We build welding cells with two fixture tables for makers of trailers, racking and steel frames, and install them in our customers' halls. Each cell needs a six-axis arc welding robot arm, complete with its torch and wire supply.

1. We take 400 a year.
2. The wrist centre must reach 1.75 m from the arm's upright axis at every height from 0.6 to 1.6 m above the hall floor. The arm must turn through at least 300°.
3. The wrist carries 6 kg, with load moments of 12, 12 and 6 N m about its three axes.
4. Speeds are 160°/s on the first three axes, 300°/s on the next two and 500°/s on the last.
5. It returns to a taught point within 0.1 mm.
6. Tools fit ISO 9409-1-80-6-M8. The floor takes M16 anchors, within 650 mm square.
7. It welds at 350 A for 35% of the time, with 0.8 to 1.6 mm wire at up to 25 m/min. The wire comes on 15 kg spools, 300 by 100 mm with a 52 mm bore, carried on the machine.
8. The torch works inside frames. Nothing trailing near it may catch on clamps.
9. Seams lie up to 3 mm out of place and shift with the heat. The arm must follow them.
10. Spatter and grinding dust are constant: IP54.
11. No bare live metal outside the torch.
12. The arm holds its pose when power fails, and knows its position after a shutdown.
13. If a main axis overruns at full speed, the main structure must survive.
14. The complete machine weighs at most 400 kg, the limit of our hoists.
15. Our cabinet supplies 400 V three-phase, and a separate source the welding current.
16. The maker should be an established machine builder with machining, sheet metal, welding, assembly and painting, and suppliers of castings, forgings, gears, mouldings, rubber, heat treatment, electronics and drives.

**Design reasoning**

**What the reach costs at the shoulder**

The worst static case is the arm stretched out level. I estimate the lower arm at 29 kg, elbow and feeder at 38, forearm at 14 and wrist at 3, with 6 kg of load. Their centres lie 0.42, 0.95, 1.53, 1.88 and 2.01 m from the shoulder. That makes 87 kg m, or about 860 N m. About the elbow it is 240 N m.

Links of 830 mm, and 980 by 220 mm, with the shoulder 180 mm ahead of the upright axis, reach 2,014 mm.

**Getting the shoulder to the right height**

Bolted to the floor, the shoulder would stand at 420 mm. At 1.6 m height the wrist would reach only 0.18 + √(1.834² − 1.18²) = 1.58 m. A 725 mm pedestal puts the shoulder at 1,145 mm, near the middle of the working heights. The reach is then 1.93 m at 0.6 m and 1.96 m at 1.6 m.

The pedestal is 250 mm square tube with an 8 mm wall, welded from S235. The shoulder's peak of 2,450 N m puts 4 to 6 MPa in the tube, so stiffness sets its size. Eight anchors stand round a 490 mm square. With the arm out over a corner, the one opposite takes most: its lever is 0.346 m and the sum of all the squared levers 0.36 m², so 2,450 × 0.346 / 0.36 = 2.4 kN.

**Where wire and feeder ride**

A full spool with its holder weighs 17.6 kg. On the elbow it would add 17.6 × 9.81 × 0.83 = 143 N m and take the shoulder past its rated 970 N m. It rides on the turret instead. The feeder stays on the elbow, which leaves only about 1 m of torch cable to push wire through.

**A clear way for the torch cable**

A cable slung outside the forearm is simple, but catches on clamps. I run it through the elbow, a hollow roll axis and the wrist. An acetal tube stands still inside the roll axis and keeps the cable off everything that turns there.

The wrist could be driven from the elbow by two nested shafts. They would be some 0.6 m long, spin at about 4,000 rpm round the cable, and need more bevel gears. Two 0.8 kg motors in the forearm cost the elbow only 1.6 × 9.81 × 0.69 = 11 N m. The price is four motor leads that cross the roll axis; they pass through the tube and then wind in a slack coil that takes the twist.

The forearm is therefore a fork, with a belt on each cheek and the cable bowing freely between them.

**Six drives**

| Axis | Motor, ratio | Needed | Rated |
|---|---|---|---|
| J1 | 1.5 kW, 129:1 | acceleration only | 510 N m |
| J2 | 3 kW, 121:1 | 860 | 970 |
| J3 | 1.5 kW, 121:1 | 240 | 412 |
| J4 | 400 W, 80:1 | 16 | 70 |
| J5 | 150 W, 80:1 | 14 | 26 |
| J6 | 150 W, 53:1 | 6 | 15 |

J4 and J5 carry the wrist's own weight on top of the load's 12 N m, and J4 also that of the off-centre forearm.

J1 to J3 have cycloidal reducers, whose main bearings also carry the links. J1's is hollow, so ten lines rise through a 54 mm bore; its motor stands beside the axis and drives through 24 and 84 teeth. J4 to J6 have strain wave reducers with crossed roller bearings. A ball bearing shares the load on J4 and J5, and floats in its housing so that the reducer alone locates the link along the axis.

On J6 the gears come before the 30:1 reducer. The spur pair has 0.12 mm of play at 25.5 mm radius. At the contact tip, 77 mm off the axis, that would be 0.36 mm if the gears came last. Divided by 30 it is 0.012 mm.

**Iron below, aluminium above**

Base and turret are ductile iron, since their weight lies near the upright axis. The lower arm, elbow housing, forearm and wrist body are A356-T6. The lower arm casting weighs about 17 kg; in iron it would gain some 28 kg and add 115 N m, which is all of the shoulder's margin.

At 400 a year these hollow shapes suit cored sand casting. It asks for 1 to 1.5° of draft on most faces, openings for core prints and 3 mm of stock on machined faces. Paired bearing seats on J4 and J5 are finished in one holding.

Most brackets and plates are laser-cut. Shafts and the tool flange are turned C45. The spur gears are hobbed and case-hardened, and their teeth are left unground. The roll belt's cover is moulded ABS.

**Stopping a runaway**

J1 and J3 each hit a steel pin in a polyurethane sleeve. Fully stretched, I estimate 145 kg m² about J1, so ½ × 145 × 2.8² = 570 J. The 30 mm S355 pin, bored 11 mm, bends at (30³ − 11³) / 6 × 345 = 1.5 kN m. It absorbs that energy in about 0.39 rad, or 22°, and is then replaced. J2 meets one of two polyurethane buffers, 40 mm long. The weights above give ½ × 107 × 2.8² = 420 J, or 21 kN on average if the buffer halves its length. The geared-up rotors add to both sums. J4 to J6 have controller limits only.

**Bought units, lines and current**

Motors with brakes and encoders, reducers, bearings, belts, torch, feeder, spool holder and seam sensor are bought. Touch sensing with the wire would find a seam before welding but not follow it under heat, so a laser sensor looks ahead of the torch.

The harness loops 0.8 m under the base's deck. J1's 165° each way is 206° a metre, against 360° allowed for the lines. It then climbs the outside of the lower arm in rubber-lined clamps. The 70 mm² welding lead carries 350 × √0.35 = 207 A rms. An insulating flange keeps current out of the wrist, and the feeder's drive stands on insulators.

**Assembly and service**

The pedestal is anchored first. Turret, J1 reducer, base, cable tube and the harness's loop go on as one unit, then the lower arm, the elbow with its drives, and the forearm with its finished wrist. The harness's upper run and the welding gear follow.

The belts lie under screwed covers. J1 to J3 and the wrist head have grease plugs. The encoder battery changes from outside, while the cabinet's 5 V keeps the turn counts.

**Check against the brief**

1. Volume: processes chosen for 400 a year; not costed.
2. Reach: met, 1.93 m at the worst height. Turn: met, 330°.
3. Load: met on rated torque. Torch and sensor weigh about 3.3 kg, centred 0.35 m ahead of J5, which takes over 11 of the 12 N m.
4. Speeds: to be tested. They need 3,230 to about 4,400 rpm from motors rated at 3,000. The supplier must first confirm their top speed and the torque left there.
5. Repeatability: to be tested from one side, missed when J1 reverses. The unground J1 gears have 0.24 mm of play, which is 0.24 / 84 / 36.75 × 2,014 = 0.16 mm at full reach when J1 reverses. The reducer's own play comes on top and has to be measured; cycloidal units are commonly allowed 1 arcminute, or 2,014 × 0.00029 = 0.58 mm, so grinding the pair wouldn't hold 0.1 mm both ways. Every point must be taught and approached from the same side of J1.
6. Interfaces: met; the flange has six M8 holes on 80 mm, and the foot, drilled for M16, is 550 mm square.
7. Welding and spool: met by the bought units' ratings for current, wire and spool. The torch's rating names no duty, so 35% is to be tested.
8. Snagging: to be tested for the torch cable, whose bow rises out of the fork when the wrist bends far; missed for the sensor. Its lead and air tubes arch over the forearm and hang beside the wrist. Outside, they need that slack as J5 and J6 turn. Before release, all three must run inside with the torch cable, through wider bores at J4 and J6, and J6's travel must be cut to what their twist allows. The collision switch's lead loops free from the mount to the sensor, and must be clipped down.
9. Seam following: to be tested.
10. IP54: missed at the feeder, whose case has four open slots 5 mm high; they must be closed or filtered. To be tested elsewhere. The axes have lip seals, sealed bearings or O-rings, but of the covers only the battery's has a gasket; the others, the feeder's door and the connector plate need one too.
11. Live metal: met. Uncovered, about 80 mm of the feeder's brass outlet would be bare and live while the arc burns, and so would nearly 30 mm of wire between the spool's cover and its conduit. A nylon sleeve covers the outlet, and its locking screw has a nylon knob. A clear spout, glued to the spool's cover, encloses the wire. It stops 1 mm short of the conduit's ceramic inlet, so that the cover still lifts off, and no finger enters that slit.
12. Power failure: met. J2's brake holds 16 × 121 = 1,940 N m against 860, those of J3 to J6 hold 1,090, 120, 40 and 26 against 240, 16, 14 and 6, and a battery keeps the turn counts.
13. Overrun: not shown for J2, whose buffer, rib and lug must be worked out for over 21 kN before release; then all three axes are to be tested. A full-speed hit spends the pin or buffer.
14. Mass: met, 195 + 115 + 30 = 340 kg. The arm may come out nearer 216 kg, which still fits.
15. Supply: met for J1 to J3 and the welding current. Missed for J4 to J6, whose 200 V motors need a transformer in the cabinet, and for the 24 V and 5 V lines, which need power supplies there. Can you fit these, or shall we supply them in a housing of their own?
16. Shop: met. Some edges of the large castings still need deburring by hand.

The model doesn't yet have the changes named above: it still lacks the inside run for the sensor's lead and air tubes, the wider bores at J4 and J6, the cut in J6's travel, the clips for the switch's lead, the closed feeder slots, the further gaskets, the transformer and the 24 V and 5 V supplies.

design.py (build123d, millimetres) builds the pieces and their assembly, and ends with product, the parts list, where each made piece names the folder of its shop programs. Its other words: bodies: what moves as one, the first standing still; joins: how the copies of a body hold; joints: a tree, each at 0 in the pose drawn; couples: gears, screws, belts and cables; cables: drawn only; order: each copy with the way it comes from, and how far; show: about six seconds of the product at work; stands: false if it is held, hung or bolted down; mounted: what a wall, door or bench holds; yearly: how many are made in a year; spec: the ratings, loads, sizes and flows of such a product; drives: what moves each axis; tools: tool points with their payload; tolerances: datums, sizes and fits that matter, by piece. Part 1 of 7:

FILE: design.py
"""Six-axis arc welding robot with a hollow wrist, on its pedestal."""
import functools
import math
from bisect import bisect
from collections import namedtuple

from build123d import *


# Each link has its own frame: X forward, Y to the robot's left, Z up, the origin on its joint.

# ---------------------------------------------------------------- axes
SHOULDER_X, SHOULDER_Z = 180, 420
ARM_LENGTH = 830
ELBOW_RISE = 220
FOREARM_LENGTH = 980
FLANGE_X = 148
POSE = {"J1": -88, "J2": -30.5, "J3": 14.5, "J4": 0, "J5": 71, "J6": 0}
# J1 to J3 meet their buffers just past these ends; the controller limits J4 to J6, and keeps the links off each other and the pedestal.
TRAVEL = {"J1": (-165, 165), "J2": (-80, 135), "J3": (-155, 81), "J4": (-180, 180), "J5": (-130, 130), "J6": (-360, 360)}

# ---------------------------------------------------------------- shop standards
DRAFT = 1.5
STOCK = 3
PITCH = {3: 0.5, 4: 0.7, 5: 0.8, 6: 1, 8: 1.25, 10: 1.5, 12: 1.75, 16: 2, 20: 1.5, 25: 1.5}
CLEAR = {3: 3.4, 4: 4.5, 5: 5.5, 6: 6.6, 8: 9, 10: 11, 12: 13.5, 16: 18}
HEAD = {3: 5.5, 4: 7, 5: 8.5, 6: 10, 8: 13, 10: 16, 12: 18, 16: 24}
LEAD_IN = 0.5
PLATE_CHAMFER = 0.5  # round the rims of the pedestal's plates
EDGE_BREAK = 0.3  # off the castings' machined edges where a hand meets them
RAMP_ANGLE, RAMP_L = 20, 3  # leads an O-ring into its bore
SLIP = 0.04  # off the diameter of a spigot that slides into its bore
WIDE_PLAY = 0.05  # more for wide seats that centre no gear
PRESS = 0.02  # off the diameter of a bore that grips
TIGHT = 0.01  # on the diameter of a bearing's journal (k5)
RUN = 0.2  # on the diameter between the parts of a bought unit
BACKLASH = 0.06  # in modules, off the teeth of each gear, which are hardened and not ground
NOTCH_W = 6

# A pattern of holes in a face whose normal points out of the metal. kind: "plain", "ream" or "tap".
Holes = namedtuple("Holes", "face at d depth kind through sink", defaults=("plain", True, None))
# Coaxial bores from a face: (diameter, depth), (diameter, depth, "fit") for a seat with a lead-in, or (diameter, depth, "seal") for one with a ramp.
Bores = namedtuple("Bores", "face steps")
# A milled flat or window: a rounded rectangle in a face, and how deep the metal is that it takes away. r = 0: open all round.
Flat = namedtuple("Flat", "face size r deep")
# A zero notch, from a point outside the rim to the middle of its round end. At an axis's zero one gauge key drops into the notches of both its links
Notch = namedtuple("Notch", "face start end deep")
# The slot for a dowel beside a pilot, from the pilot's centre on a face. It runs along the radius, so that the dowel only clocks the joint
PinSlot = namedtuple("PinSlot", "face at d deep")
# A flat snap ring for shafts, series SW: its shaft, its groove's diameter and width, its thickness and its radial width. It keeps a floating bearing on its shoulder
SnapRing = namedtuple("SnapRing", "shaft groove groove_w t w")
SW_40, SW_80 = SnapRing(40, 38.5, 1.6, 1.5, 2.3), SnapRing(80, 78.2, 2.2, 2, 2.8)


def facing(way, x=0, y=0, z=0):
    """The plane through a point that looks along an axis, such as "-Y"."""
    normal = Vector(*[(way[1] == axis) * (1 if way[0] == "+" else -1) for axis in "XYZ"])
    return Plane((x, y, z), x_dir=(0, 1, 0) if way[1] == "X" else (1, 0, 0), z_dir=normal)


def polar(r, angle):
    return r * math.cos(math.radians(angle)), r * math.sin(math.radians(angle))


def circle_of(count, d, first=0):
    return [polar(d / 2, first + k * 360 / count) for k in range(count)]


def grid_of(w, h):
    return [(a * w / 2, b * h / 2) for a, b in ((1, 1), (-1, 1), (-1, -1), (1, -1))]


def slot_ends(slot):
    """The two end circles of a dowel's slot, 1 to each side of it."""
    at = Vector(*slot.at)
    return [(*tuple(at + at.normalized() * way)[:2], (slot.d + SLIP) / 2) for way in (-1, 1)]


def journal_groove(journal, d, low, high):
    """The corners of a snap ring's groove in a bearing's journal."""
    r = (journal + TIGHT) / 2
    return [(r, low), (d / 2, low), (d / 2, high), (r, high)]


def tapped(face, at, size, depth, through=False):
    return Holes(face, at, size, depth, "tap", through)


def clearance(face, at, size, depth, sunk=0):
    return Holes(face, at, CLEAR[size], depth, sink=(math.ceil(HEAD[size] + 1), sunk) if sunk else None)


def flipped(points):
    """Points as seen from the other side."""
    return [(x, -y, *rest) for x, y, *rest in points]


def shifted(points, dx, dy=0):
    return [(x + dx, y + dy) for x, y in points]


SIDE = facing("-Y")  # a side view: its x is X, its y is Z, and its z points to the right
UPRIGHT = Plane((0, 0, 0), x_dir=(0, 0, 1), z_dir=(0, 1, 0))  # for links that rise: its x is Z, its y is X, its z is Y
TOP, UNDER = facing("+Z"), facing("-Z")

# ---------------------------------------------------------------- bought drives
Servo = namedtuple("Servo", "frame corner flange pilot pilot_h circle screw shaft shoulder tip key end_tap stator brake length cap rotor")
SERVO_3000 = Servo(130, 160, 12, 110, 5, 145, 8, 22, 6.5, 57, 6, 6, 165, 215, 262, 92, 76)
SERVO_1500 = SERVO_3000._replace(stator=145, brake=195, length=242)
SERVO_400 = Servo(60, 79, 7, 50, 3, 70, 4, 14, 5, 30, 5, 4, 78, 112, 142, 56, 32)
SERVO_150 = Servo(40, 54, 5, 30, 2.5, 46, 3, 8, 3, 25, 2, 3, 68, 96, 120, 38, 21)
KEYWAY_RISE = {2: 1, 3: 1.4, 5: 2.3, 6: 2.8}  # DIN 6885: from the bore to the keyway's floor

# pilot, its length; flange, its thickness; nose, its end; output, its face; case and output screws (count, size, circle)
Cycloid = namedtuple("Cycloid", "pilot pilot_l flange flange_t nose nose_z output output_z case_screws output_screws")
J2_REDUCER = Cycloid(160, 32, 189, 18, 158, 36, 136, 48, (16, 8, 174), (12, 10, 108))  # size 100
J3_REDUCER = Cycloid(133, 28, 159, 15, 133, 28, 112, 38, (16, 6, 146), (9, 10, 84))  # size 42
MOTOR_TO_REDUCER, MOTOR_WALL = 77, 23
INPUT_SLEEVE, INPUT_SHANK, INPUT_END, OUTPUT_BORE = 40, 24, 105, 26
OUTPUT_RING, OUTPUT_PIN_D, OUTPUT_PIN_DEEP, PIN_SLOT_DEEP = (40, 3), 8, 10, 7  # an O-ring and a dowel in each output's face
MAIN_RATIO, J1_REDUCER_RATIO, J4_REDUCER_RATIO, J5_RATIO, J6_REDUCER_RATIO = 121, 36.75, 50, 80, 30


def output_pin_at(unit):
    """Between two of the output's screws."""
    count, _, circle = unit.output_screws
    return polar(circle / 2, 180 / count)


def ring_seat(bore, cord):
    """The diameter and depth of the counterbore for an O-ring between two faces."""
    return bore + 2 * cord, 0.75 * cord


# ---------------------------------------------------------------- pedestal
PEDESTAL_HEIGHT, PLATE_T, TOP_PLATE_T, TOP_PLATE_RAW = 725, 15, 20, 22
FOOT, FLANGE, COLUMN, COLUMN_WALL, COLUMN_R = 550, 370, 250, 8, 20
MID_FLANGE_Z = 515
RISER_Z = MID_FLANGE_Z + PLATE_T
TOP_PLATE_Z = PEDESTAL_HEIGHT - TOP_PLATE_T
VENT, ISLAND_D = 60, 260  # the top plate is faced round an island, where the mill holds it
GUSSET_W, GUSSET_H, GUSSET_T, GUSSET_TOE = 130, 240, 12, 12
GUSSET_R = (COLUMN / 2 - COLUMN_R) * math.sqrt(2) + COLUMN_R
ANCHOR_PITCH = 245
ANCHORS = [(a * ANCHOR_PITCH, b * ANCHOR_PITCH) for a in (-1, 0, 1) for b in (-1, 0, 1) if a or b]
FOOT_BOLTS, LIFTING_HOLES = grid_of(320, 320), grid_of(278, 344)
FOOT_PINS, PIN_DEEP = [(170, 132), (170, -132)], 12
TOP_PLATE_PINS = Holes(TOP.offset(TOP_PLATE_T), FOOT_PINS, 12, PIN_DEEP + 1, "ream", False)

# ---------------------------------------------------------------- base and J1
BASE_SIZE, BASE_FOOT_T, DRUM_R, DRUM_H, DRUM_WALL = 370, 22, 172, 157, 8
FOOT_WEB_T, FOOT_PAD = 17, 72  # the foot is thinner between its four corner pads
DECK_UNDER, DECK_TOP, DECK_SEAT, J1_FOOT_Z = 68, 80, 64, 86
BOX_W, BOX_END, BOX_H, BOX_WALL = 250, -310, 157, 8
BOX_OPENING, BOX_MID = (196, 104), 80
J1_CARRIER, J1_PILOT, J1_FLANGE = 176, 210, 250  # size 100 hollow reducer
J1_FLANGE_Z, J1_SEAT_Z, J1_TOP_Z = 118, 138, 158
J1_MODULE, J1_PINION_TEETH, J1_GEAR_TEETH = 2, 24, 84
J1_GEAR_Z, J1_GEAR_W, J1_BEARING_Z = 178, 18, 199
J1_BEARING_FLOAT = 1  # the centre gear's bearing slides in its seat, so only the reducer locates the gear along J1
J1_MOTOR_ANGLE, J1_MOTOR_Z = 135, 235
J1_PINION_POCKET = [(58, 62), (40, 68)]  # narrower round the pinion's screw, so that the grease room keeps a full wall over the cast underside
J1_MOTOR_AT = polar(J1_MODULE * (J1_PINION_TEETH + J1_GEAR_TEETH) / 2, J1_MOTOR_ANGLE)
J1_MOTOR_FACE = Plane((*J1_MOTOR_AT, J1_MOTOR_Z), x_dir=polar(1, J1_MOTOR_ANGLE), z_dir=(0, 0, 1))
TUBE_D, TUBE_BORE, TUBE_TOP, TUBE_FLANGE, TUBE_FLANGE_T = 60, 54, 222, 92, 6
# The end stop of J1 or J3: a tough steel pin that stands in a bore, in a polyurethane sleeve. The sleeve cushions a slow overrun;
# one at full speed bends the pin by about 20 degrees, which takes the energy and spares the castings, and the pin is then renewed
Stop = namedtuple("Stop", "d sunk sleeve high")
WAIST_STOP, ARM_STOP = Stop(30, 40, 46, 48), Stop(22, 36, 34, 42)
STOP_LIP, STOP_WEB, STOP_TAP = 2, 6, (6, 12)
J1_STOP_R, J1_STOP_Z, J1_LUG_W = 215, 158, 44
J1_LUG = [(135, 168, 4), (174, 168, 4), (186, 188, 4), (232, 188, 4), (232, 212, 4), (135, 238, 4)]  # it meets the pin 30 above its seat
J1_BUFFER_FACE = facing("+Z", -J1_STOP_R, 0, J1_STOP_Z)
LOOP_FLOOR_D, LOOP_FLOOR_T, LOOP_FLOOR_HOLES = 316, 2, circle_of(5, 304)  # level with the connector box's floor
DRAIN_Y, DRAIN_Z, DRAIN_D, DRAIN_RING, DRAIN_MOUTH = -78, 77, 6, (8, 2), -170.5  # the J1 grease leaves under the reducer
CARRIER_PIN, TIE_X, TIE_MOUNT_Y = polar(71, 110), -200, 20
# The welding lines plug into the right wall of the box, with room for a hand round each
SOCKET_WALL_T, PANEL_PLAY = 6, 0.4
SOCKET_WALL = facing("-Y", y=BOX_WALL - BOX_W / 2 - SOCKET_WALL_T)
WELD_SOCKET_AT, WELD_SOCKET_D, FEED_SOCKET_AT, FEED_SOCKET_D = (-262, 40), 30, (-272, 108), 20
UNIONS, UNION_D = [(-232, 126), (-206, 104)], 14  # for gas and air

REAR_FACE = facing("-X", BOX_END, 0, BOX_MID)
J1_CARRIER_SCREWS = clearance(facing("-Z", z=DECK_SEAT), circle_of(9, 142, 30), 12, J1_FOOT_Z - DECK_SEAT)
TUBE_SCREWS = tapped(facing("-Z", z=DECK_SEAT), circle_of(4, 78, 45), 5, 12)
PLATE_SCREWS = tapped(REAR_FACE, grid_of(216, 122) + [(0, 61), (0, -61)], 5, 10)
J1_BUFFER_SCREW = tapped(J1_BUFFER_FACE.offset(-WAIST_STOP.sunk), [(0, 0)], *STOP_TAP, True)
EARTH_SCREW = tapped(facing("-Z", z=DECK_SEAT), [(-65, -55)], 6, 12)
TIE_SCREW = clearance(UNDER, [(TIE_X, -TIE_MOUNT_Y)], 6, BOX_WALL + 1)
LOOP_FLOOR_SCREWS = tapped(facing("-Z", z=BOX_WALL), LOOP_FLOOR_HOLES, 4, 10)
DRAIN_FACE = facing("-Y", 0, DRAIN_MOUTH, DRAIN_Z)
DRAIN_PLUG, DRAIN_WAY = tapped(DRAIN_FACE, [(0, 0)], 10, 14), Holes(DRAIN_FACE, [(0, 0)], 8.5, DRAIN_Y - DRAIN_MOUTH + 2, through=False)
CARRIER_SLOT = PinSlot(TOP.offset(J1_FOOT_Z), CARRIER_PIN, OUTPUT_PIN_D, PIN_SLOT_DEEP)
FOOT_CUTS = [
    Flat(facing("-Z", (BOX_END + BASE_SIZE / 2) / 2), (BASE_SIZE / 2 - BOX_END + 20, BASE_SIZE + 10), 0, STOCK + 1),
    Holes(UNDER, FOOT_BOLTS, CLEAR[16], BASE_FOOT_T + 3),
    *[Bores(facing("-Z", x, y), [(12, PIN_DEEP + 1, "fit")]) for x, y in FOOT_PINS],
    *[Bores(facing("-Z", x, y), [(26, BOX_WALL)]) for x, y in LOOP_FLOOR_HOLES], LOOP_FLOOR_SCREWS,
    tapped(UNDER, LIFTING_HOLES, 10, BASE_FOOT_T + 3, True), TIE_SCREW]
BASE_CUTS = [
    Bores(facing("-Z", z=DECK_SEAT), [(190, 0)]), J1_CARRIER_SCREWS, TUBE_SCREWS, EARTH_SCREW,
    Bores(facing("+Z", z=J1_FOOT_Z + 5), [(206, 0), (J1_CARRIER + WIDE_PLAY, 5, "fit"), (TUBE_D, J1_FOOT_Z - DECK_SEAT + 7, "fit")]),
    *[Bores(facing("+Z", x, y, BASE_FOOT_T), [(34, 0)]) for x, y in FOOT_BOLTS],
    Holes(TOP.offset(J1_FOOT_Z), [(0, DRAIN_Y)], DRAIN_D, J1_FOOT_Z - DRAIN_Z, through=False, sink=ring_seat(*DRAIN_RING)), DRAIN_WAY, DRAIN_PLUG,
    CARRIER_SLOT, Notch(TOP.offset(DRUM_H), (0, -175), (0, -167), 8),
    Bores(J1_BUFFER_FACE, [(70, 0), (WAIST_STOP.d, WAIST_STOP.sunk, "fit")]), J1_BUFFER_SCREW,
    *[Bores(facing("-Y", x, SOCKET_WALL.origin.Y, z), [(d + 14, 0), (d + PANEL_PLAY, SOCKET_WALL_T + 2)])
      for (x, z), d in ((WELD_SOCKET_AT, WELD_SOCKET_D), (FEED_SOCKET_AT, FEED_SOCKET_D), *((at, UNION_D) for at in UNIONS))],
    Flat(REAR_FACE, (BOX_W + 10, BOX_H + 20), 0, 2 * STOCK + 2), PLATE_SCREWS]

# connector plate, seen from behind
PLATE_SIZE, PANEL_T, SHEET_T = (236, 140), 4, 3
SOCKETS, SOCKET_CUTOUT, SOCKET_SCREWS = [(7, 0), (77, 0)], (35, 65), grid_of(32, 83)  # heavy-duty connectors, size 10B: power and signal, with room for their levers
BOARD_AT, BOARD_SIZE, BOARD_T, BOARD_HOLES, STANDOFF_H = (-70, 26), (66, 46), 1.6, grid_of(58, 38), 8
PACK_PLUG_AT, PLUG_PITCH = (-14, -15), 2.5  # JST XH, two poles
ENCODER_PLUG_AT, ENCODER_PITCH = (19, 10), 2  # JST PH, three poles, so that neither lead fits the other's socket
BATTERY_AT, BATTERY_SIZE, BATTERY_SCREWS = (-70, -32), (58, 32, 16), [(-24, 0), (24, 0)]
HATCH_AT, HATCH_SIZE, HATCH_SCREWS, HATCH_SEAT = (-70, 0), (76, 108, 36), [(-23, -6.5), (23, -6.5)], 4  # the cover over pack and board
LEAD_GROMMET_AT, LEAD_GROMMET_D = (-66, -6.5), 8
SOCKET_TAPS = tapped(TOP.offset(PANEL_T), [p for at in SOCKETS for p in shifted(SOCKET_SCREWS, *at)], 4, PANEL_T, True)
BATTERY_TAPS = tapped(TOP.offset(PANEL_T), shifted(BATTERY_SCREWS, *BATTERY_AT), 3, PANEL_T, True)
HATCH_TAPS = tapped(TOP.offset(PANEL_T), shifted(HATCH_SCREWS, *HATCH_AT), 4, PANEL_T, True)
STANDOFF_HOLES = Holes(TOP.offset(PANEL_T), shifted(BOARD_HOLES, *BOARD_AT), 4.2, PANEL_T)

# ---------------------------------------------------------------- turret and J2
TURRET_RIM_Z = DRUM_H + 6  # both faces are as cast
TURRET_DISC = [(0, 160), (169, 160), (169, 174), (165, 179), (128, 188), (106, 208), (56, 215), (50, 229), (0, 236)]
TURRET_HUB = [(0, 130), (127, 130), (130, 160), (136, 166), (0, 166)]
TUBE_SEAL_Z, SEAL_W, TUBE_PLUG_Z, TUBE_PLUG_D = 211, 8, TUBE_TOP + 1, 68
BARREL_R, BARREL_RIGHT, BARREL_LEFT = 111, -62, 100
J2_MOTOR_Y = BARREL_RIGHT + MOTOR_TO_REDUCER
TURRET_WALL, SPOOL_PAD_Y = 8, 96
NECK = [(170, 48, 152, -42, 92, 14, 26), (250, 52, 176, -42, 92, 14, 22), (330, 62, 232, -42, 92, 14, 16), (400, 76, 276, -42, 92, 14, 14)]
# The end stops of J2: a rib on the lower arm meets one of two polyurethane buffers squarely, 2 degrees past each end of the travel
J2_BUFFER_D, J2_BUFFER_H, J2_BUFFER_STUD, J2_BUFFER_R, J2_BUFFER_Y = 40, 40, (8, 14), 137, -42
RIB_X, RIB_W, RIB_ROOT, RIB_TOP = -22, 32, -90, -25
J2_STOPS = [(side, Pos(SHOULDER_X, 0, SHOULDER_Z) * Rot(0, end + 2 * side, 0) * Pos(RIB_X + side * (RIB_W / 2 + RIB_ROOT * math.tan(math.radians(DRAFT)) + J2_BUFFER_H), 0, J2_BUFFER_R))
            for side, end in zip((-1, 1), TRAVEL["J2"])]
J2_LUG = [(0, -66, 4), (14, -80, 4), (72, -34, 10), (22, 23, 10), (0, 23, 2)]  # from the middle of its face
BRIDGE_PAD = facing("+Z", -127, -80, 196)
J1_PLUG_FACE, MOTOR_PLUG_R = facing("+Z", -70, -32, 210), 73  # J1 to J3 are greased on one side of the reducer and drained on the other
TURRET_EARTH = tapped(facing("+Z", 30, -95, 206), [(0, 0)], 6, 12)

J2_CASE_FACE = facing("-Y", SHOULDER_X, BARREL_RIGHT, SHOULDER_Z)
J2_MOTOR_FACE = facing("+Y", SHOULDER_X, J2_MOTOR_Y, SHOULDER_Z)
MAIN_MOTOR_SEAT = [(162, 0), (SERVO_3000.pilot, 6, "fit"), (55, 16, "fit"), (46, MOTOR_WALL + 1)]
MAIN_MOTOR_HOLES = circle_of(4, SERVO_3000.circle, 45)
J1_CASE_SCREWS = tapped(facing("-Z", z=J1_SEAT_Z), circle_of(12, 230), 10, 18)
J1_MOTOR_SCREWS = tapped(J1_MOTOR_FACE, MAIN_MOTOR_HOLES, 8, 15)
J2_CASE_SCREWS = tapped(J2_CASE_FACE, circle_of(J2_REDUCER.case_screws[0], J2_REDUCER.case_screws[2]), 8, 14)
J2_MOTOR_SCREWS = tapped(J2_MOTOR_FACE, MAIN_MOTOR_HOLES, 8, 15)
J2_BUFFER_TAPS = [tapped(Plane(stop * Rot(0, 0, side * DRAFT) * facing("+X" if side < 0 else "-X", y=J2_BUFFER_Y).location), [(0, 0)], J2_BUFFER_STUD[0], J2_BUFFER_STUD[1] + 2)
                  for side, stop in J2_STOPS]
SPOOL_FOOT = (112, 255)
SPOOL_FOOT_HOLES = grid_of(40, 46)
SPOOL_FOOT_SCREWS = tapped(facing("+Y", SPOOL_FOOT[0], SPOOL_PAD_Y, SPOOL_FOOT[1]), SPOOL_FOOT_HOLES, 8, 13, True)
BRIDGE_SCREWS = tapped(BRIDGE_PAD, [(0, -14), (0, 14)], 6, 12)
J1_PLUG = tapped(J1_PLUG_FACE, [(0, 0)], 10, 12, True)
J2_PLUG = tapped(J2_MOTOR_FACE, [(0, -MOTOR_PLUG_R)], 10, MOTOR_WALL, True)
TURRET_CUTS = [
    Bores(J1_CASE_SCREWS.face, [(258, 0), (J1_PILOT + WIDE_PLAY, 22, "seal"), (182, J1_BEARING_Z - J1_SEAT_Z), (100, J1_BEARING_Z + 10 + J1_BEARING_FLOAT - J1_SEAT_Z, "fit"), (93, TUBE_SEAL_Z - J1_SEAT_Z),
                                 (75, TUBE_SEAL_Z + SEAL_W - J1_SEAT_Z, "fit"), (64, TUBE_TOP + 2 - J1_SEAT_Z)]),
    J1_CASE_SCREWS, Notch(facing("-Z", z=TURRET_RIM_Z + 2), (0, 175), (0, 167), 16),
    Bores(J1_MOTOR_FACE, [(164, 0), (SERVO_1500.pilot, 6, "fit"), *J1_PINION_POCKET]), J1_MOTOR_SCREWS,
    Flat(BRIDGE_PAD, (44, 66), 9, 6), BRIDGE_SCREWS,
    Bores(J1_PLUG_FACE, [(20, 0)]), J1_PLUG, Bores(TURRET_EARTH.face, [(22, 0)]), TURRET_EARTH,
    Bores(J2_CASE_FACE, [(2 * BARREL_R + 4, 0), (J2_REDUCER.pilot, 26, "seal")]), J2_CASE_SCREWS, Notch(J2_CASE_FACE, (118, 0), (105, 0), 8),
    Bores(J2_MOTOR_FACE, MAIN_MOTOR_SEAT), J2_MOTOR_SCREWS, J2_PLUG,
    Flat(facing("+Y", SPOOL_FOOT[0] - 6, SPOOL_PAD_Y, SPOOL_FOOT[1]), (104, 96), 11, 6), SPOOL_FOOT_SCREWS]

# ---------------------------------------------------------------- lower arm
ARM_OUT, ARM_PARTING, ARM_WALL, ARM_WEB, ARM_SKIRT = -180, -125, 7, -132, -104
ARM_SEAT = BARREL_RIGHT - J2_REDUCER.output_z
ARM = [(0, -108, 108, ARM_OUT, -67, 8, 5), (25, -108, 105, ARM_OUT, -67, 8, 5), (130, -104, 66, ARM_OUT, -73, 14, 10),
       (260, -100, 42, ARM_OUT, -80, 18, 14), (420, -96, 34, ARM_OUT, -84, 18, 14), (620, -88, 38, ARM_OUT, -84, 18, 14),
       (735, -87, 66, ARM_OUT, -79, 12, 8), (808, -89, 87, ARM_OUT, -76, 8, 3), (ARM_LENGTH, -89, 89, ARM_OUT, -76, 8, 3)]
ARM_ROOM = [(112, -104, 71, ARM_OUT, -72, 14, 10), *ARM[3:6], (730, -87, 64, ARM_OUT, -79, 12, 8)]
ARM_RECESSES = [[(0, 0, 93), (-24, 180, 24)], [(0, ARM_LENGTH, 75), (-22, ARM_LENGTH - 160, 24)]]
ARM_WINDOWS = [(-20, 152), (-18, ARM_LENGTH - 136)]
ARM_PLUGS = [(-46, -79, 200), (-28, -86, 628)]
ARM_TAG_HOLES = [tapped(facing("+Y", *at), [(-7, 0), (7, 0)], 5, 11, through) for at, through in (((7, -74, 167), False), ((3, -80, 704), True))]
ARM_EARTH = tapped(facing("-Y", y=ARM_WEB), [(24, 20)], 6, 12)
CLAMP_X, CLAMP_Y, CLAMP_ZS, CLAMP_PITCH = -29, ARM_OUT - 3, (250, 425, 600), 92
CLAMP_HOLES = [(-CLAMP_PITCH / 2, 0), (CLAMP_PITCH / 2, 0)]
ARM_HUBS = ((0, J2_REDUCER), (ARM_LENGTH, J3_REDUCER))
RECESS_GAP = 2  # round each reducer's flange, milled with the pilots
J3_EARS, J3_EAR_R, J3_EAR_Y = [(-46, -1), (212, 1)], 130, (-135, -94)  # their radial faces meet the J3 stop pin, 22 above its seat
J2_OUTPUT_SCREWS, J3_OUTPUT_SCREWS = (
    clearance(facing("-Y", 0, ARM_WEB, z), circle_of(unit.output_screws[0], unit.output_screws[2]), 10, ARM_SEAT - ARM_WEB) for z, unit in ARM_HUBS)
ARM_GREASE = tapped(facing("-Y", y=ARM_WEB), [(0, z) for z, _ in ARM_HUBS], 10, ARM_SEAT - ARM_WEB, True)
CLAMP_SCREWS = tapped(facing("-Y", y=CLAMP_Y), [p for z in CLAMP_ZS for p in shifted(CLAMP_HOLES, CLAMP_X, z)], 6, 16)
ARM_PLUG_HOLES = [Holes(facing("+Y", *at), [(0, 0)], 14, 18) for at in ARM_PLUGS]
ARM_PIN_SLOTS = [PinSlot(facing("+Y", 0, ARM_SEAT, z), *flipped([output_pin_at(unit)]), OUTPUT_PIN_D, PIN_SLOT_DEEP) for z, unit in ARM_HUBS]
OUTPUT_RING_SEAT = ring_seat(*OUTPUT_RING)
ARM_CUTS = [
    *[Bores(facing("+Y", 0, y, z), [(unit.flange + 2 * RECESS_GAP, y - ARM_SKIRT), (unit.output + WIDE_PLAY, y - ARM_SEAT, "fit"), (OUTPUT_RING_SEAT[0], y - ARM_SEAT + OUTPUT_RING_SEAT[1])])
      for (z, unit), y in zip(ARM_HUBS, (ARM[0][4], ARM[-1][4]))],
    *ARM_PIN_SLOTS,
    Notch(facing("+Y", y=ARM[0][4]), (115, 0), (105, 0), 10), Notch(facing("+Y", y=ARM[-1][4], z=ARM_LENGTH), (-96, 0), (-88, 0), 10),
    *[Bores(holes.face, [(19, 0)]) for holes in ARM_PLUG_HOLES], *ARM_PLUG_HOLES,
    *[Bores(facing("-Y", 0, ARM_WEB, z), [(unit.output_screws[2] + 26, 0)]) for z, unit in ARM_HUBS],
    J2_OUTPUT_SCREWS, J3_OUTPUT_SCREWS, ARM_GREASE, ARM_EARTH, *ARM_TAG_HOLES,
    *[Flat(facing("-Y", CLAMP_X, CLAMP_Y, z), (130, 40), 0, 5) for z in CLAMP_ZS], CLAMP_SCREWS]

# ---------------------------------------------------------------- elbow housing, J3 and J4
HUB_RIGHT, HUB_LEFT, HUB_TOP, STRUT_HALF, ELBOW_WALL = ARM_SEAT + J3_REDUCER.output_z, 90, 110, 58, 7
J3_MOTOR_Y = HUB_RIGHT + MOTOR_TO_REDUCER
ELBOW_HUB = [(-94, -94, 80), (100, -94, 80), (100, HUB_TOP + 4, 12), (-94, HUB_TOP + 4, 12)]
ELBOW_POCKET = [(-84, -84, 70), (84, -84, 70), (84, 90, 22), (-84, 90, 22)]
J3_GREASE_ROOM = [(-84, -84, 70), (92, -84, 70), (92, 84, 62), (-84, 84, 14)]
STRUT = [(40, -99, 20), (384, 143, 30), (384, 200, 8), (250, 200, 8), (250, 137, 6), (90, 104, 20), (40, 60, 8)]
STRUT_ROOM = [(107, -43, 8), (348, 127, 8), (348, 150, 8), (257, 150, 6), (257, 131, 6), (107, 100, 8)]
ROLL_REAR, ROLL_SEAT, ROLL_NOSE, ROLL_R = 240, 256, 392, 80
ROLL_BARREL = [(0, ROLL_REAR - 6), (ROLL_R, ROLL_REAR - 6), (ROLL_R, 330), (76, 372), (76, ROLL_NOSE + 6), (0, ROLL_NOSE + 6)]
SIDE_BOX, SIDE_BOX_Y = [(235, 90, 12), (304, 90, 24), (348, 134, 24), (348, 278, 16), (235, 278, 12)], -122
LID_HOLES = [(246, 102), (298, 99), (339, 150), (336, 266), (246, 266)]
JUNCTION_FACE, JUNCTION_SIZE, JUNCTION_HOLES = facing("-Y", 304, -84, ELBOW_RISE), (50, 44, 28), [(4, -15), (4, 15)]  # a pad on the barrel, in the side box
GROMMET_FACE, GROMMET_D = facing("+Y", 243, STRUT_HALF - 1.5, 96), 36
GLANDS = [(-100, 120, 25), (-98, 156, 20)]  # y, z and thread, for the power and the signal trunk
LEAD_HOLE_Y, LEAD_HOLE, COVER_HOLE_D = -91, (20, 32), 26
J3_BUFFER, J3_BOSS_R = (82, 85), 30
LEAD_WINDOW, LEAD_SEAL_X, J3_LEADS = (14, 45, 41, 86, 10), 85, [(25, 76, 8), (37, 76, 6)]
J4_MOTOR_Y, J4_TEETH = 116.5, (30, 48)  # for a belt of 430
J4_COVER = [(152, -44, 14), (152, 44, 14), (0, 0, 78), (-92, 34, 14), (-92, -34, 14), (0, 0, 78)]
J4_COVER_DEPTH, J4_COVER_WALL, J4_COVER_SEAT, J4_COVER_HOLES = 63, 3, 5, [(158, 30), (158, -30), (64, 62), (64, -62), (-84, 38), (-84, -38)]
J4_FLANGE, J4_BODY, J4_OUTPUT, J4_INPUT, J4_BORE = 142, 116, 100, 45, 36  # size 32 hollow strain wave unit
J4_FLANGE_T, J4_OUTPUT_X, J4_PULLEY_X = 14, 300, ROLL_REAR - SERVO_400.shoulder
J4_OUTPUT_HOLES, J4_PULLEY_HOLES, J4_RECESS = circle_of(8, 58), circle_of(6, 40.5), 76
J4_PLATE, J4_PLATE_T, J4_PLATE_SLOTS = (-34, 33, -47, 47), 4, grid_of(44, 80)
ROLL_FLANGE, ROLL_FLANGE_X, ROLL_JOURNAL, ROLL_SPIGOT = 150, 407, 80, 80
ROLL_HOLES, ROLL_PIN, ROLL_PIN_D = circle_of(8, 138, 22.5), [(68, 0)], 6
# The torch cable and the wrist motors' leads pass J4 in one tube that stands still; the leads leave it by a window inside the roll shaft
CONDUIT_D, CONDUIT_BORE, CONDUIT_X, CONDUIT_WINDOW, WINDOW_Y, CONDUIT_TIE_X = 32, 29, (206, 650), (330, 372), -4, 384
GUARD_T, GUARD_W, GUARD_HOLES, CROSS_SCREW_ANGLES = 8, 61, [(-76, -24.5), (-76, 24.5)], (45, -45)  # the plate that holds that tube
GUARD_SPACER = (10, 4.3, ROLL_REAR - CONDUIT_X[0] - GUARD_T)
# A wrist motor's lead: its diameter, its angle round the conduit, and its place across the forearm
WristLead = namedtuple("WristLead", "d angle y")
J5_SIGNAL, J5_POWER, J6_SIGNAL, J6_POWER = WRIST_LEADS = WristLead(5.5, 128, 52), WristLead(7, 161, 45.5), WristLead(5.5, 195, -40), WristLead(7, 229, -46.5)
ROD_PAD = facing("+Z", 306, 0, ELBOW_RISE + 86)
ROD_FOOT, ROD_FOOT_T, ROD_FOOT_HOLES = (84, 44), 6, [(-30, 10), (30, 10)]
ROD_D, ROD_Y, ROD_START, ROD_FLAT, ROD_ANGLE, ROD_BEND_R, ROD_RISE = 14, -10, -38, 44, 24, 42, 260  # it ends short of the sensor's sweep
BUNDLE = [(6.5, 10, 9), (-0.5, 15, 6), (-4.5, 9.5, 6)]  # the sensor's lead and two air tubes, beside and above the rod
SHELF_HOLES = shifted(grid_of(120, 36), 0, -34)

J3_CASE_FACE, J3_MOTOR_FACE = facing("-Y", y=HUB_RIGHT), facing("+Y", y=J3_MOTOR_Y)
ROLL_FACE = facing("-X", ROLL_REAR, 0, ELBOW_RISE)
J4_MOTOR_FACE = facing("-X", ROLL_REAR, J4_MOTOR_Y, ELBOW_RISE)
J3_CASE_SCREWS = tapped(J3_CASE_FACE, circle_of(J3_REDUCER.case_screws[0], J3_REDUCER.case_screws[2]), 6, 17)
J3_MOTOR_SCREWS = tapped(J3_MOTOR_FACE, MAIN_MOTOR_HOLES, 8, 15)
J3_BUFFER_SCREW = tapped(J3_CASE_FACE.offset(-ARM_STOP.sunk), [J3_BUFFER], *STOP_TAP)
J3_PLUG = tapped(J3_MOTOR_FACE, [(0, MOTOR_PLUG_R)], 10, MOTOR_WALL, True)
LID_SCREWS = tapped(facing("-Y", y=SIDE_BOX_Y), LID_HOLES, 4, 9)
J4_CASE_SCREWS = tapped(ROLL_FACE.offset(ROLL_REAR - ROLL_SEAT), circle_of(12, 130), 5, 13)
J4_PLATE_SCREWS = tapped(J4_MOTOR_FACE, J4_PLATE_SLOTS, 4, 10)
J4_COVER_SCREWS = tapped(ROLL_FACE, J4_COVER_HOLES, 4, 6.5)
GUARD_SCREWS = tapped(ROLL_FACE, GUARD_HOLES, 4, 7.2)
GLAND_HOLES = [tapped(facing("-X", ROLL_REAR, y, z), [(0, 0)], size, 14, True) for y, z, size in GLANDS]
JUNCTION_SCREWS = tapped(JUNCTION_FACE, JUNCTION_HOLES, 4, 9)
SHELF_SCREWS = tapped(facing("+Z", z=HUB_TOP), SHELF_HOLES, 8, 16)
ROD_SCREWS = tapped(ROD_PAD, ROD_FOOT_HOLES, 6, 12)
ROLL_BEARING_SEAT = Bores(facing("+X", ROLL_NOSE, 0, ELBOW_RISE), [(156, 0), (100, 18, "fit")])
ELBOW_CUTS = [
    Flat(facing("-Y", 8, HUB_RIGHT, 10), (226, 220), 0, STOCK + 1),
    Bores(J3_CASE_FACE, [(J3_REDUCER.pilot, 33, "seal")]), J3_CASE_SCREWS, Notch(J3_CASE_FACE, (-99, 0), (-88, 0), 8),
    Bores(facing("-Y", J3_BUFFER[0], HUB_RIGHT, J3_BUFFER[1]), [(ARM_STOP.d, ARM_STOP.sunk, "fit")]), J3_BUFFER_SCREW,
    Flat(facing("-Y", 292, SIDE_BOX_Y, 184), (120, 196), 0, STOCK + 1), LID_SCREWS, Flat(JUNCTION_FACE, (44, 58), 8.5, STOCK + 1), JUNCTION_SCREWS,
    Bores(J3_MOTOR_FACE, MAIN_MOTOR_SEAT), J3_MOTOR_SCREWS, J3_PLUG,
    Bores(GROMMET_FACE, [(52, 0), (GROMMET_D, 8)]),
    Flat(facing("-X", ROLL_REAR, 25, ELBOW_RISE + 10), (320, 180), 9, 8),
    Flat(facing("-X", ROLL_REAR, -109, 118), (58, 72), 6, 8),
    Bores(ROLL_FACE, [(J4_FLANGE + 1, ROLL_SEAT - ROLL_REAR), (J4_BODY, 58, "fit")]), J4_CASE_SCREWS,
    Flat(J4_MOTOR_FACE.offset(-27), (64, 64), 6.5, 27), J4_PLATE_SCREWS, J4_COVER_SCREWS, GUARD_SCREWS, *GLAND_HOLES,
    Flat(facing("-X", ROLL_REAR + 14, LEAD_HOLE_Y, ELBOW_RISE), LEAD_HOLE, 6.5, 14),
    ROLL_BEARING_SEAT, Notch(ROLL_BEARING_SEAT.face, (0, 83), (0, 75), 8),
    Flat(facing("+Z", 0, 8, HUB_TOP), (220, 190), 11, 6), SHELF_SCREWS,
    Flat(ROD_PAD, (100, 60), 0, 5), ROD_SCREWS]

# ---------------------------------------------------------------- forearm and J5
FOREARM_REAR, FOREARM_FLANGE_T = ROLL_FLANGE_X - FOREARM_LENGTH, 14
FOREARM_COLLAR = 127  # outside it the flange's front is faced for the screws' heads
FORK_IN, CHEEK_Y, CHEEK_FLOOR, MOTOR_SEAT_Y, COVER_H, COVER_WALL = 64, 84, 73, 71, 23, 4.5
CHEEK = [(-372, -31, 18), (-322, 54, 100), (-165, -263, -250), (0, 0, 52), (-250, -204, 300), (-372, 87, 18)]
CHEEK_RIM, COVER_DRAFT = 14, 10
FOREARM_NECK = [(FOREARM_REAR + 6, -61, 61, -61, 61, 59, 59), (-510, -62, 63, -62, 62, 58, 58), (-450, -58, 76, -64, 64, 42, 42),
                (-390, -48, 97, -70, 70, 22, 22), (-372, -45, 99, -71, 71, 18, 18)]
TUNNEL_GAP, ROOF_T = 3, 5  # the cast roof of the tunnel turns clear of the torch conduit, and is the floor of the motors' room
TUNNEL, FORK_SEAL_X = (-38, CONDUIT_D / 2 + TUNNEL_GAP), -355
MOTOR_FLOOR = TUNNEL[1] + ROOF_T
FORK_GAP = [(-380, TUNNEL[0], 6), (-330, TUNNEL[0], 6), (-305, -80, 6), (80, -80, 6), (80, 120, 6), (-196, 120, 6), (-206, TUNNEL[1], 6), (-380, TUNNEL[1], 6)]
MOTOR_ROOM = [(-380, MOTOR_FLOOR, 6), (-214, MOTOR_FLOOR, 6), (-214, 83, 8), (-300, 91, 60), (-380, 93, 8)]
COVER_HOLES = [(-383, -15), (-383, 62), (-330, -40), (-208, -10), (-87, -18), (10, -44), (10, 44), (-89, 63), (-200, 85), (-305, 93)]
WRIST_MOTOR_Z, J5_CENTRES, J6_CENTRES, WRIST_TEETH = MOTOR_FLOOR + 31, 265, 325, 20  # for belts of 630 and 750
J5_MOTOR_X, J6_MOTOR_X = (-math.sqrt(c ** 2 - WRIST_MOTOR_Z ** 2) for c in (J5_CENTRES, J6_CENTRES))
WRIST_PLATE, WRIST_PLATE_SLOTS = (-41, 41, -24, 34), grid_of(66, 26)
LEAD_BRACKET_X, LEAD_BRACKET_W, LEAD_BRACKET_PATH, LEAD_BRACKET_ZS = -355, 18, [(-54, 35), (FORK_IN, 35), (FORK_IN, 73)], (50, 65)
LEAD_TIE_X, LEAD_TIE_YS, LEAD_Z = -369, [(a.y + b.y) / 2 for a, b in (WRIST_LEADS[:2], WRIST_LEADS[2:])], MOTOR_FLOOR + 7
J5_FLANGE, J5_BODY, J5_OUTPUT, J5_CIRCLE = 79, 63, 48, 71  # size 17 strain wave unit
J5_SEAT_Y, J5_FLANGE_T, J5_OUTPUT_Y, J5_BOSS_Y = 52, 10, 30, 42
J5_OUTPUT_HOLES, J5_PILOT = circle_of(6, 27), 12
SUPPORT_Y, SUPPORT_W = 65, 12  # the bearing slides in its seat, so only the reducer locates the wrist along J5
B_608, B_6001, B_6816, B_6908 = (8, 22, 7, 12.5), (12, 28, 8, 17.1), (80, 100, 10, 89), (40, 62, SUPPORT_W, 50)  # bore, outside, width, and where the rings part
SHAFT_D, SHAFT_HEAD_Y, SHAFT_BEARING_Y, SPACER_L, SHAFT_KEY_YS, KEY_L = 8, 47, 60, 6, (48.5, 82), 10
SPACER_Y = SHAFT_BEARING_Y + B_608[2]
PULLEY_Y = SPACER_Y + SPACER_L + B_608[2]
BELT_PITCH, BELT_W, BELT_T, GROOVE_W, GROOVE_DEEP, PITCH_LINE = 5, 9, 2, 3, 2.2, 0.57  # HTD 5M, set to 45 N a span
CIRCLIP_YS = (SPACER_Y, SPACER_Y + SPACER_L - 1)
CIRCLIP_GROOVES = [(23, y - 0.05, y + 1.05) for y in CIRCLIP_YS]  # DIN 472
BELT_WAY, BELT_WAY_AT, BELT_WAY_DEEP = (56, 50), (-44, 10.5), 4  # through the land between the belt's pocket and the J5 bore

J5_MOTOR_FACE = facing("+Y", J5_MOTOR_X, MOTOR_SEAT_Y, WRIST_MOTOR_Z)
J6_MOTOR_FACE = facing("-Y", J6_MOTOR_X, -MOTOR_SEAT_Y, WRIST_MOTOR_Z)
LEFT_CHEEK, RIGHT_CHEEK = facing("+Y", y=CHEEK_Y), facing("-Y", y=-CHEEK_Y)
FOREARM_SCREWS = clearance(facing("-X", FOREARM_REAR), ROLL_HOLES, 6, FOREARM_FLANGE_T)
LEAD_BRACKET_SCREWS = clearance(facing("+Y", LEAD_BRACKET_X, CHEEK_FLOOR), [(0, -z) for z in LEAD_BRACKET_ZS], 4, CHEEK_FLOOR - FORK_IN + 1, sunk=2)
LEFT_COVER_SCREWS, RIGHT_COVER_SCREWS = tapped(LEFT_CHEEK, flipped(COVER_HOLES), 4, 10), tapped(RIGHT_CHEEK, COVER_HOLES, 4, 10)
J5_PLATE_SCREWS, J6_PLATE_SCREWS = (tapped(face, WRIST_PLATE_SLOTS, 4, MOTOR_SEAT_Y - FORK_IN + 1, True) for face in (J5_MOTOR_FACE, J6_MOTOR_FACE))
J5_CASE_SCREWS = tapped(facing("+Y", y=J5_SEAT_Y), circle_of(6, J5_CIRCLE), 4, J5_SEAT_Y - J5_BOSS_Y + 1, True)
SUPPORT_SEAT = Bores(RIGHT_CHEEK, [(J5_FLANGE + 2, CHEEK_Y - SUPPORT_Y - SUPPORT_W), (B_6908[1], CHEEK_Y - 60, "fit")])
FOREARM_CUTS = [
    *[Flat(facing(way, -169, y, 28), (460, 170), 0, STOCK + 1) for way, y in (("+Y", CHEEK_Y), ("-Y", -CHEEK_Y))],
    *[Flat(face.shift_origin(face.origin - (0, 0, 5)), (90, 62), 6, CHEEK_Y - MOTOR_SEAT_Y) for face in (J5_MOTOR_FACE, J6_MOTOR_FACE)],
    Flat(facing("+Y", J5_MOTOR_X, FORK_IN - 1, WRIST_MOTOR_Z - 4.5), (46, 53), 5.5, 11),
    Flat(facing("-Y", J6_MOTOR_X, 1 - FORK_IN, WRIST_MOTOR_Z - 4.5), (46, 53), 5.5, 11),
    Bores(LEFT_CHEEK, [(J5_FLANGE + 2, CHEEK_Y - J5_SEAT_Y), (J5_BODY, CHEEK_Y - J5_BOSS_Y + 1, "fit")]),
    SUPPORT_SEAT, Notch(LEFT_CHEEK, (58, 0), (51, 0), CHEEK_Y - FORK_IN + 1),
    *[Flat(facing(way, BELT_WAY_AT[0], side * (CHEEK_Y - BELT_WAY_DEEP), BELT_WAY_AT[1]), BELT_WAY, 6.5, BELT_WAY_DEEP) for way, side in (("+Y", 1), ("-Y", -1))],
    LEFT_COVER_SCREWS, RIGHT_COVER_SCREWS, J5_PLATE_SCREWS, J6_PLATE_SCREWS, J5_CASE_SCREWS, FOREARM_SCREWS, LEAD_BRACKET_SCREWS,
    Holes(FOREARM_SCREWS.face, ROLL_PIN, ROLL_PIN_D, 8, "ream", False)]
COVER_SEAT = 8  # under the screws' heads
COVER_CUTS = [Flat(facing("-Z", -169, 28), (460, 170), 0, STOCK), Holes(TOP.offset(COVER_H), COVER_HOLES, CLEAR[4], COVER_H, sink=(10, COVER_H - COVER_SEAT))]

# ---------------------------------------------------------------- wrist and J6
# The J6 belt turns a mitre pair and a transfer shaft in the right leg; a spur pair leads from there to the hollow strain wave unit that carries the flange.
HEAD_D, HEAD_REAR, HEAD_FRONT, REGISTER_X = 122, 80, 110, 106
LEG = [(0, 0, 30), (88, -36, 8), (88, 36, 8)]
LEG_GAP, RIGHT_LEG_Y, LEFT_LEG_Y, HUMP_Y = (-21, 19), -57, J5_OUTPUT_Y + 2, 51
J6_PINION_TEETH, J6_GEAR_TEETH, MITRE_TEETH, J6_MODULE = 29, 51, 20, 1
TRANSFER_Y = -J6_MODULE * (J6_PINION_TEETH + J6_GEAR_TEETH) / 2
MITRE_FRONT, MITRE_BACK, MITRE_FACE = SHAFT_HEAD_Y + TRANSFER_Y, SHAFT_BEARING_Y + TRANSFER_Y, 4.5  # from the apex
GEAR_ROOM_D, GEAR_ROOM_X, J6_GEAR_X, J6_GEAR_W = 90, 90, 94, 10
# Each mitre gear is set by a shim, chosen at assembly from 0.2 to 0.8; a wave spring of 60 N holds the transfer shaft on its shim against the gears' 29 N of thrust
SHIM_T, SPRING_H, TRANSFER_SHIM, TRANSFER_SPRING = 0.5, 1.5, (27.8, 22), (27.4, 22)
TRANSFER_BEARING_XS, RETAINER_T, RETAINER_HOLES = (24, GEAR_ROOM_X - SPRING_H - B_6001[2]), 2, [(6, -19), (6, 19)]
J6_FLANGE, J6_OUTPUT, J6_INPUT, J6_BORE, J6_RECESS = 110, 84, 38, 29, 50  # flat size 25 hollow strain wave unit
# Its input runs in one bearing in the head, and in a second in the tool flange's spigot, which a wave spring loads
B_6707, TWIST_BEARING_XS, TWIST_SPRING = (35, 44, 5, 39.5), (86, 114), (43.6, 40.4)
J6_FLANGE_T, J6_OUTPUT_X, J6_CASE_HOLES = 20, 127, circle_of(12, 102, 15)
NOSE_X, NOSE_END, NOSE_SEAL, HUB_D, HOLLOW = REGISTER_X + J6_FLANGE_T, 138, 85, 70, 26
WRIST_TUBE_D, WRIST_TUBE_BORE, REAR_SEAL, REAR_SEAL_X = 28, 24, (35, 4), HEAD_REAR + 1.5
TRUNNION_D, TRUNNION_SPIGOT, TRUNNION_HOLES, TRUNNION_T = 56, 38, circle_of(4, 50, 45), 4
NOSE_HOLES = [(y, z) for y, z in J6_CASE_HOLES if y > TRANSFER_Y]  # the pinion lies behind the other two

HUB_HOLES, HUB_PIN, HUB_PIN_D, HUB_PIN_PLAY = circle_of(8, 62, 22.5), [(-31, 0)], 4, 0.1  # the spigot centres the flange, the pin only clocks it
TOOL_D, TOOL_T, TOOL_RECESS, RECESS_X, TOOL_HOLES, TOOL_PIN = 100, 9, 50, FLANGE_X - 6, circle_of(6, 80, 30), [(40, 0)]  # ISO 9409-1-80-6-M8

TRANSFER_FACE = facing("+X", GEAR_ROOM_X, TRANSFER_Y)
J5_OUTPUT_SCREWS = Holes(facing("-Y", y=LEG_GAP[1]), J5_OUTPUT_HOLES, CLEAR[5], J5_OUTPUT_Y - LEG_GAP[1], sink=(9.5, 5.5))
J5_PILOT_HOLE = Holes(J5_OUTPUT_SCREWS.face.offset(1), [(0, 0)], J5_PILOT, J5_OUTPUT_SCREWS.depth + 1, "ream")
TRUNNION_SCREWS = tapped(facing("-Y", y=RIGHT_LEG_Y + SHIM_T), TRUNNION_HOLES, 3, 7)
RETAINER_SCREWS = tapped(TRANSFER_FACE, RETAINER_HOLES, 3, 8)
NOSE_SCREWS = tapped(facing("+X", REGISTER_X), NOSE_HOLES, 4, 10)
# grease goes in behind the mitre gears and comes out of the head
WRIST_FILLER, WRIST_VENT = tapped(facing("-X", -32, TRANSFER_Y), [(0, 0)], 6, 14, True), tapped(facing("+Y", 98, HEAD_D / 2), [(0, 0)], 6, 17, True)
WRIST_CUTS = [
    Bores(facing("+X", HEAD_FRONT), [(HEAD_D + 4, 0), (J6_FLANGE, HEAD_FRONT - REGISTER_X, "fit"), (GEAR_ROOM_D, HEAD_FRONT - GEAR_ROOM_X),
                                     (B_6707[1], HEAD_FRONT - TWIST_BEARING_XS[0], "fit"), (41, HEAD_FRONT - REAR_SEAL_X - REAR_SEAL[1]),
                                     (REAR_SEAL[0], HEAD_FRONT - REAR_SEAL_X, "fit"), (31, HEAD_FRONT - HEAD_REAR + 1)]),
    Bores(facing("+X", HEAD_FRONT, TRANSFER_Y), [(33, HEAD_FRONT - GEAR_ROOM_X), (B_6001[1], HEAD_FRONT - TRANSFER_BEARING_XS[0] + SHIM_T, "fit")]),
    Holes(TRANSFER_FACE, [(0, 0)], 24, GEAR_ROOM_X - 12), RETAINER_SCREWS, NOSE_SCREWS, WRIST_FILLER, WRIST_VENT,
    Bores(TRUNNION_SCREWS.face, [(68, 0), (TRUNNION_SPIGOT, LEG_GAP[0] - RIGHT_LEG_Y + 1, "fit")]), TRUNNION_SCREWS, J5_OUTPUT_SCREWS, J5_PILOT_HOLE,
    Bores(facing("+Y", y=LEFT_LEG_Y), [(70, 0), (J5_OUTPUT + 2, LEFT_LEG_Y - J5_OUTPUT_Y)]), Notch(facing("+Y", y=HUMP_Y), (50, 0), (66, 0), 6)]

# ---------------------------------------------------------------- welding gear
ISOLATOR_END, ISOLATOR_SEAT, MOUNT_HOLES = FLANGE_X + 20, 8, [polar(40, angle) for angle in (60, 120, 240, 300)]
MOUNT_END, CONE_END, NUT_END, NECK_BEND_X, NECK_D, NECK_ANGLE, NECK_R = 222, 300, 342, 490, 20, 35, 80
NOZZLE_FROM, NOZZLE_TO, NOZZLE_D = 48, 135, 28  # from the neck's corner
NECK_CLAMP_X, NECK_CLAMP_L, SENSOR_W, CLAMP_GAP = 397, 26, 44, 1
NECK_CLAMP_H, NECK_CAP_H, NECK_SCREWS, NECK_SIDE_HOLES = 30.5, 18.5, [(0, -17), (0, 17)], [(-7, 22), (7, 22)]
LINER_D, LINER_COLLAR = 24, (30, 6)
SIDE_PLATE_T = 4
# along the nozzle and ahead of it, from the neck's corner
SLIDE, SLIDE_HOLES = (-160, -4, 14, 42), [(-108, 23), (-88, 23)]
SENSOR, SENSOR_HOLES, SLIDE_TABLE_HOLES = (-116, -22, 52, 116), [(-104, 72), (-104, 96)], [(-108, 46), (-78, 46)]
SHELF, SHELF_T, INSULATOR_D, INSULATOR_H = (-122, 108, -64, 92), 6, 19, 18
FEEDER_FEET = [(x, y) for x in (-111, 97) for y in (-42, 70)]
FEEDER_Z = HUB_TOP + SHELF_T + INSULATOR_H
FEEDER, FEEDER_TOP, FEEDER_WINDOW = (-100, 85, -58, 94), 334, (-72, 54, 180, 250)
SPOOL_AT, SPOOL_Y, BRACKET_T, BRACKET_R, BRACKET_WEB_X, BRACKET_H = (-38, 352), 240, 6, 8, 58, 80
BRACKET_TOE = 150
BRACKET_PLATE = [(-150, 215, 30), (-240, 420, 18), (-206, 454, 18), (-6, 404, 50), (30, 295, 12)]
SPINDLE_HOLES = circle_of(3, 56, 90)
SPOOL_D, SPOOL_W, SPOOL_BORE, SPOOL_FROM, SPOOL_COVER_D, SPOOL_COVER_H = 300, 100, 52, 20, 326, 132
HOLDER_AT, HOLDER_ANGLE, HOLDER, HOLDER_HOLES, WIRE_H = (-214, 425), 120, (25, 40, 82), [(0, -11), (0, 11)], 70  # it points along the tangent of a half-full coil
SADDLE_W, SADDLE_H, SADDLE_L, SADDLE_T, SADDLE_SPAN = 72, 28, 24, 2, 108
RUBBER_T, PAD_SQUEEZE, SEAL_SQUEEZE, SLIT = 20, 1.7, 1.5, 0.4  # the squeeze is a side
# A line of the harness: its diameter, its height under the deck, its place in the cable tube, and across and above the clamps' floor
Lead = namedtuple("Lead", "d low tube clamp", defaults=(None,))
WELD, POWER, SIGNAL, FEED = Lead(16, 17, (-10, -14), (-12, 11)), Lead(16, 17, (9.5, -14), (8, 11)), Lead(12, 29, (19, 2), (26, 11)), Lead(9, 26, (-20.5, 1), (-28, 11))
GAS, AIR = Lead(6, 30, (-6, 1), (-2, 22.5)), Lead(6, 30, (4, 1), (18.5, 22.5))
J1_POWER, J1_SIGNAL, J2_POWER, J2_SIGNAL = Lead(8, 41, (-15, 14)), Lead(6, 41, (-5, 13)), Lead(9, 41, (5.5, 14)), Lead(6, 41, (16, 15))
TRUNK, TURRET_LEADS = (WELD, POWER, SIGNAL, FEED, GAS, AIR), (J1_POWER, J1_SIGNAL, J2_POWER, J2_SIGNAL)
TIE_Y, TIE_LIFT, LOOP_X, LOOP_YS = -30, 3, 112, (-58, 98)  # the middle of the harness at its tie, and in its loop under the deck
BRIDGE_T, BRIDGE_W, BRIDGE_H, BRIDGE_FOOT, BRIDGE_TOP, BRIDGE_CLAMP_AT = 6, 50, 86, (-16, 14), 158, (100, -10)
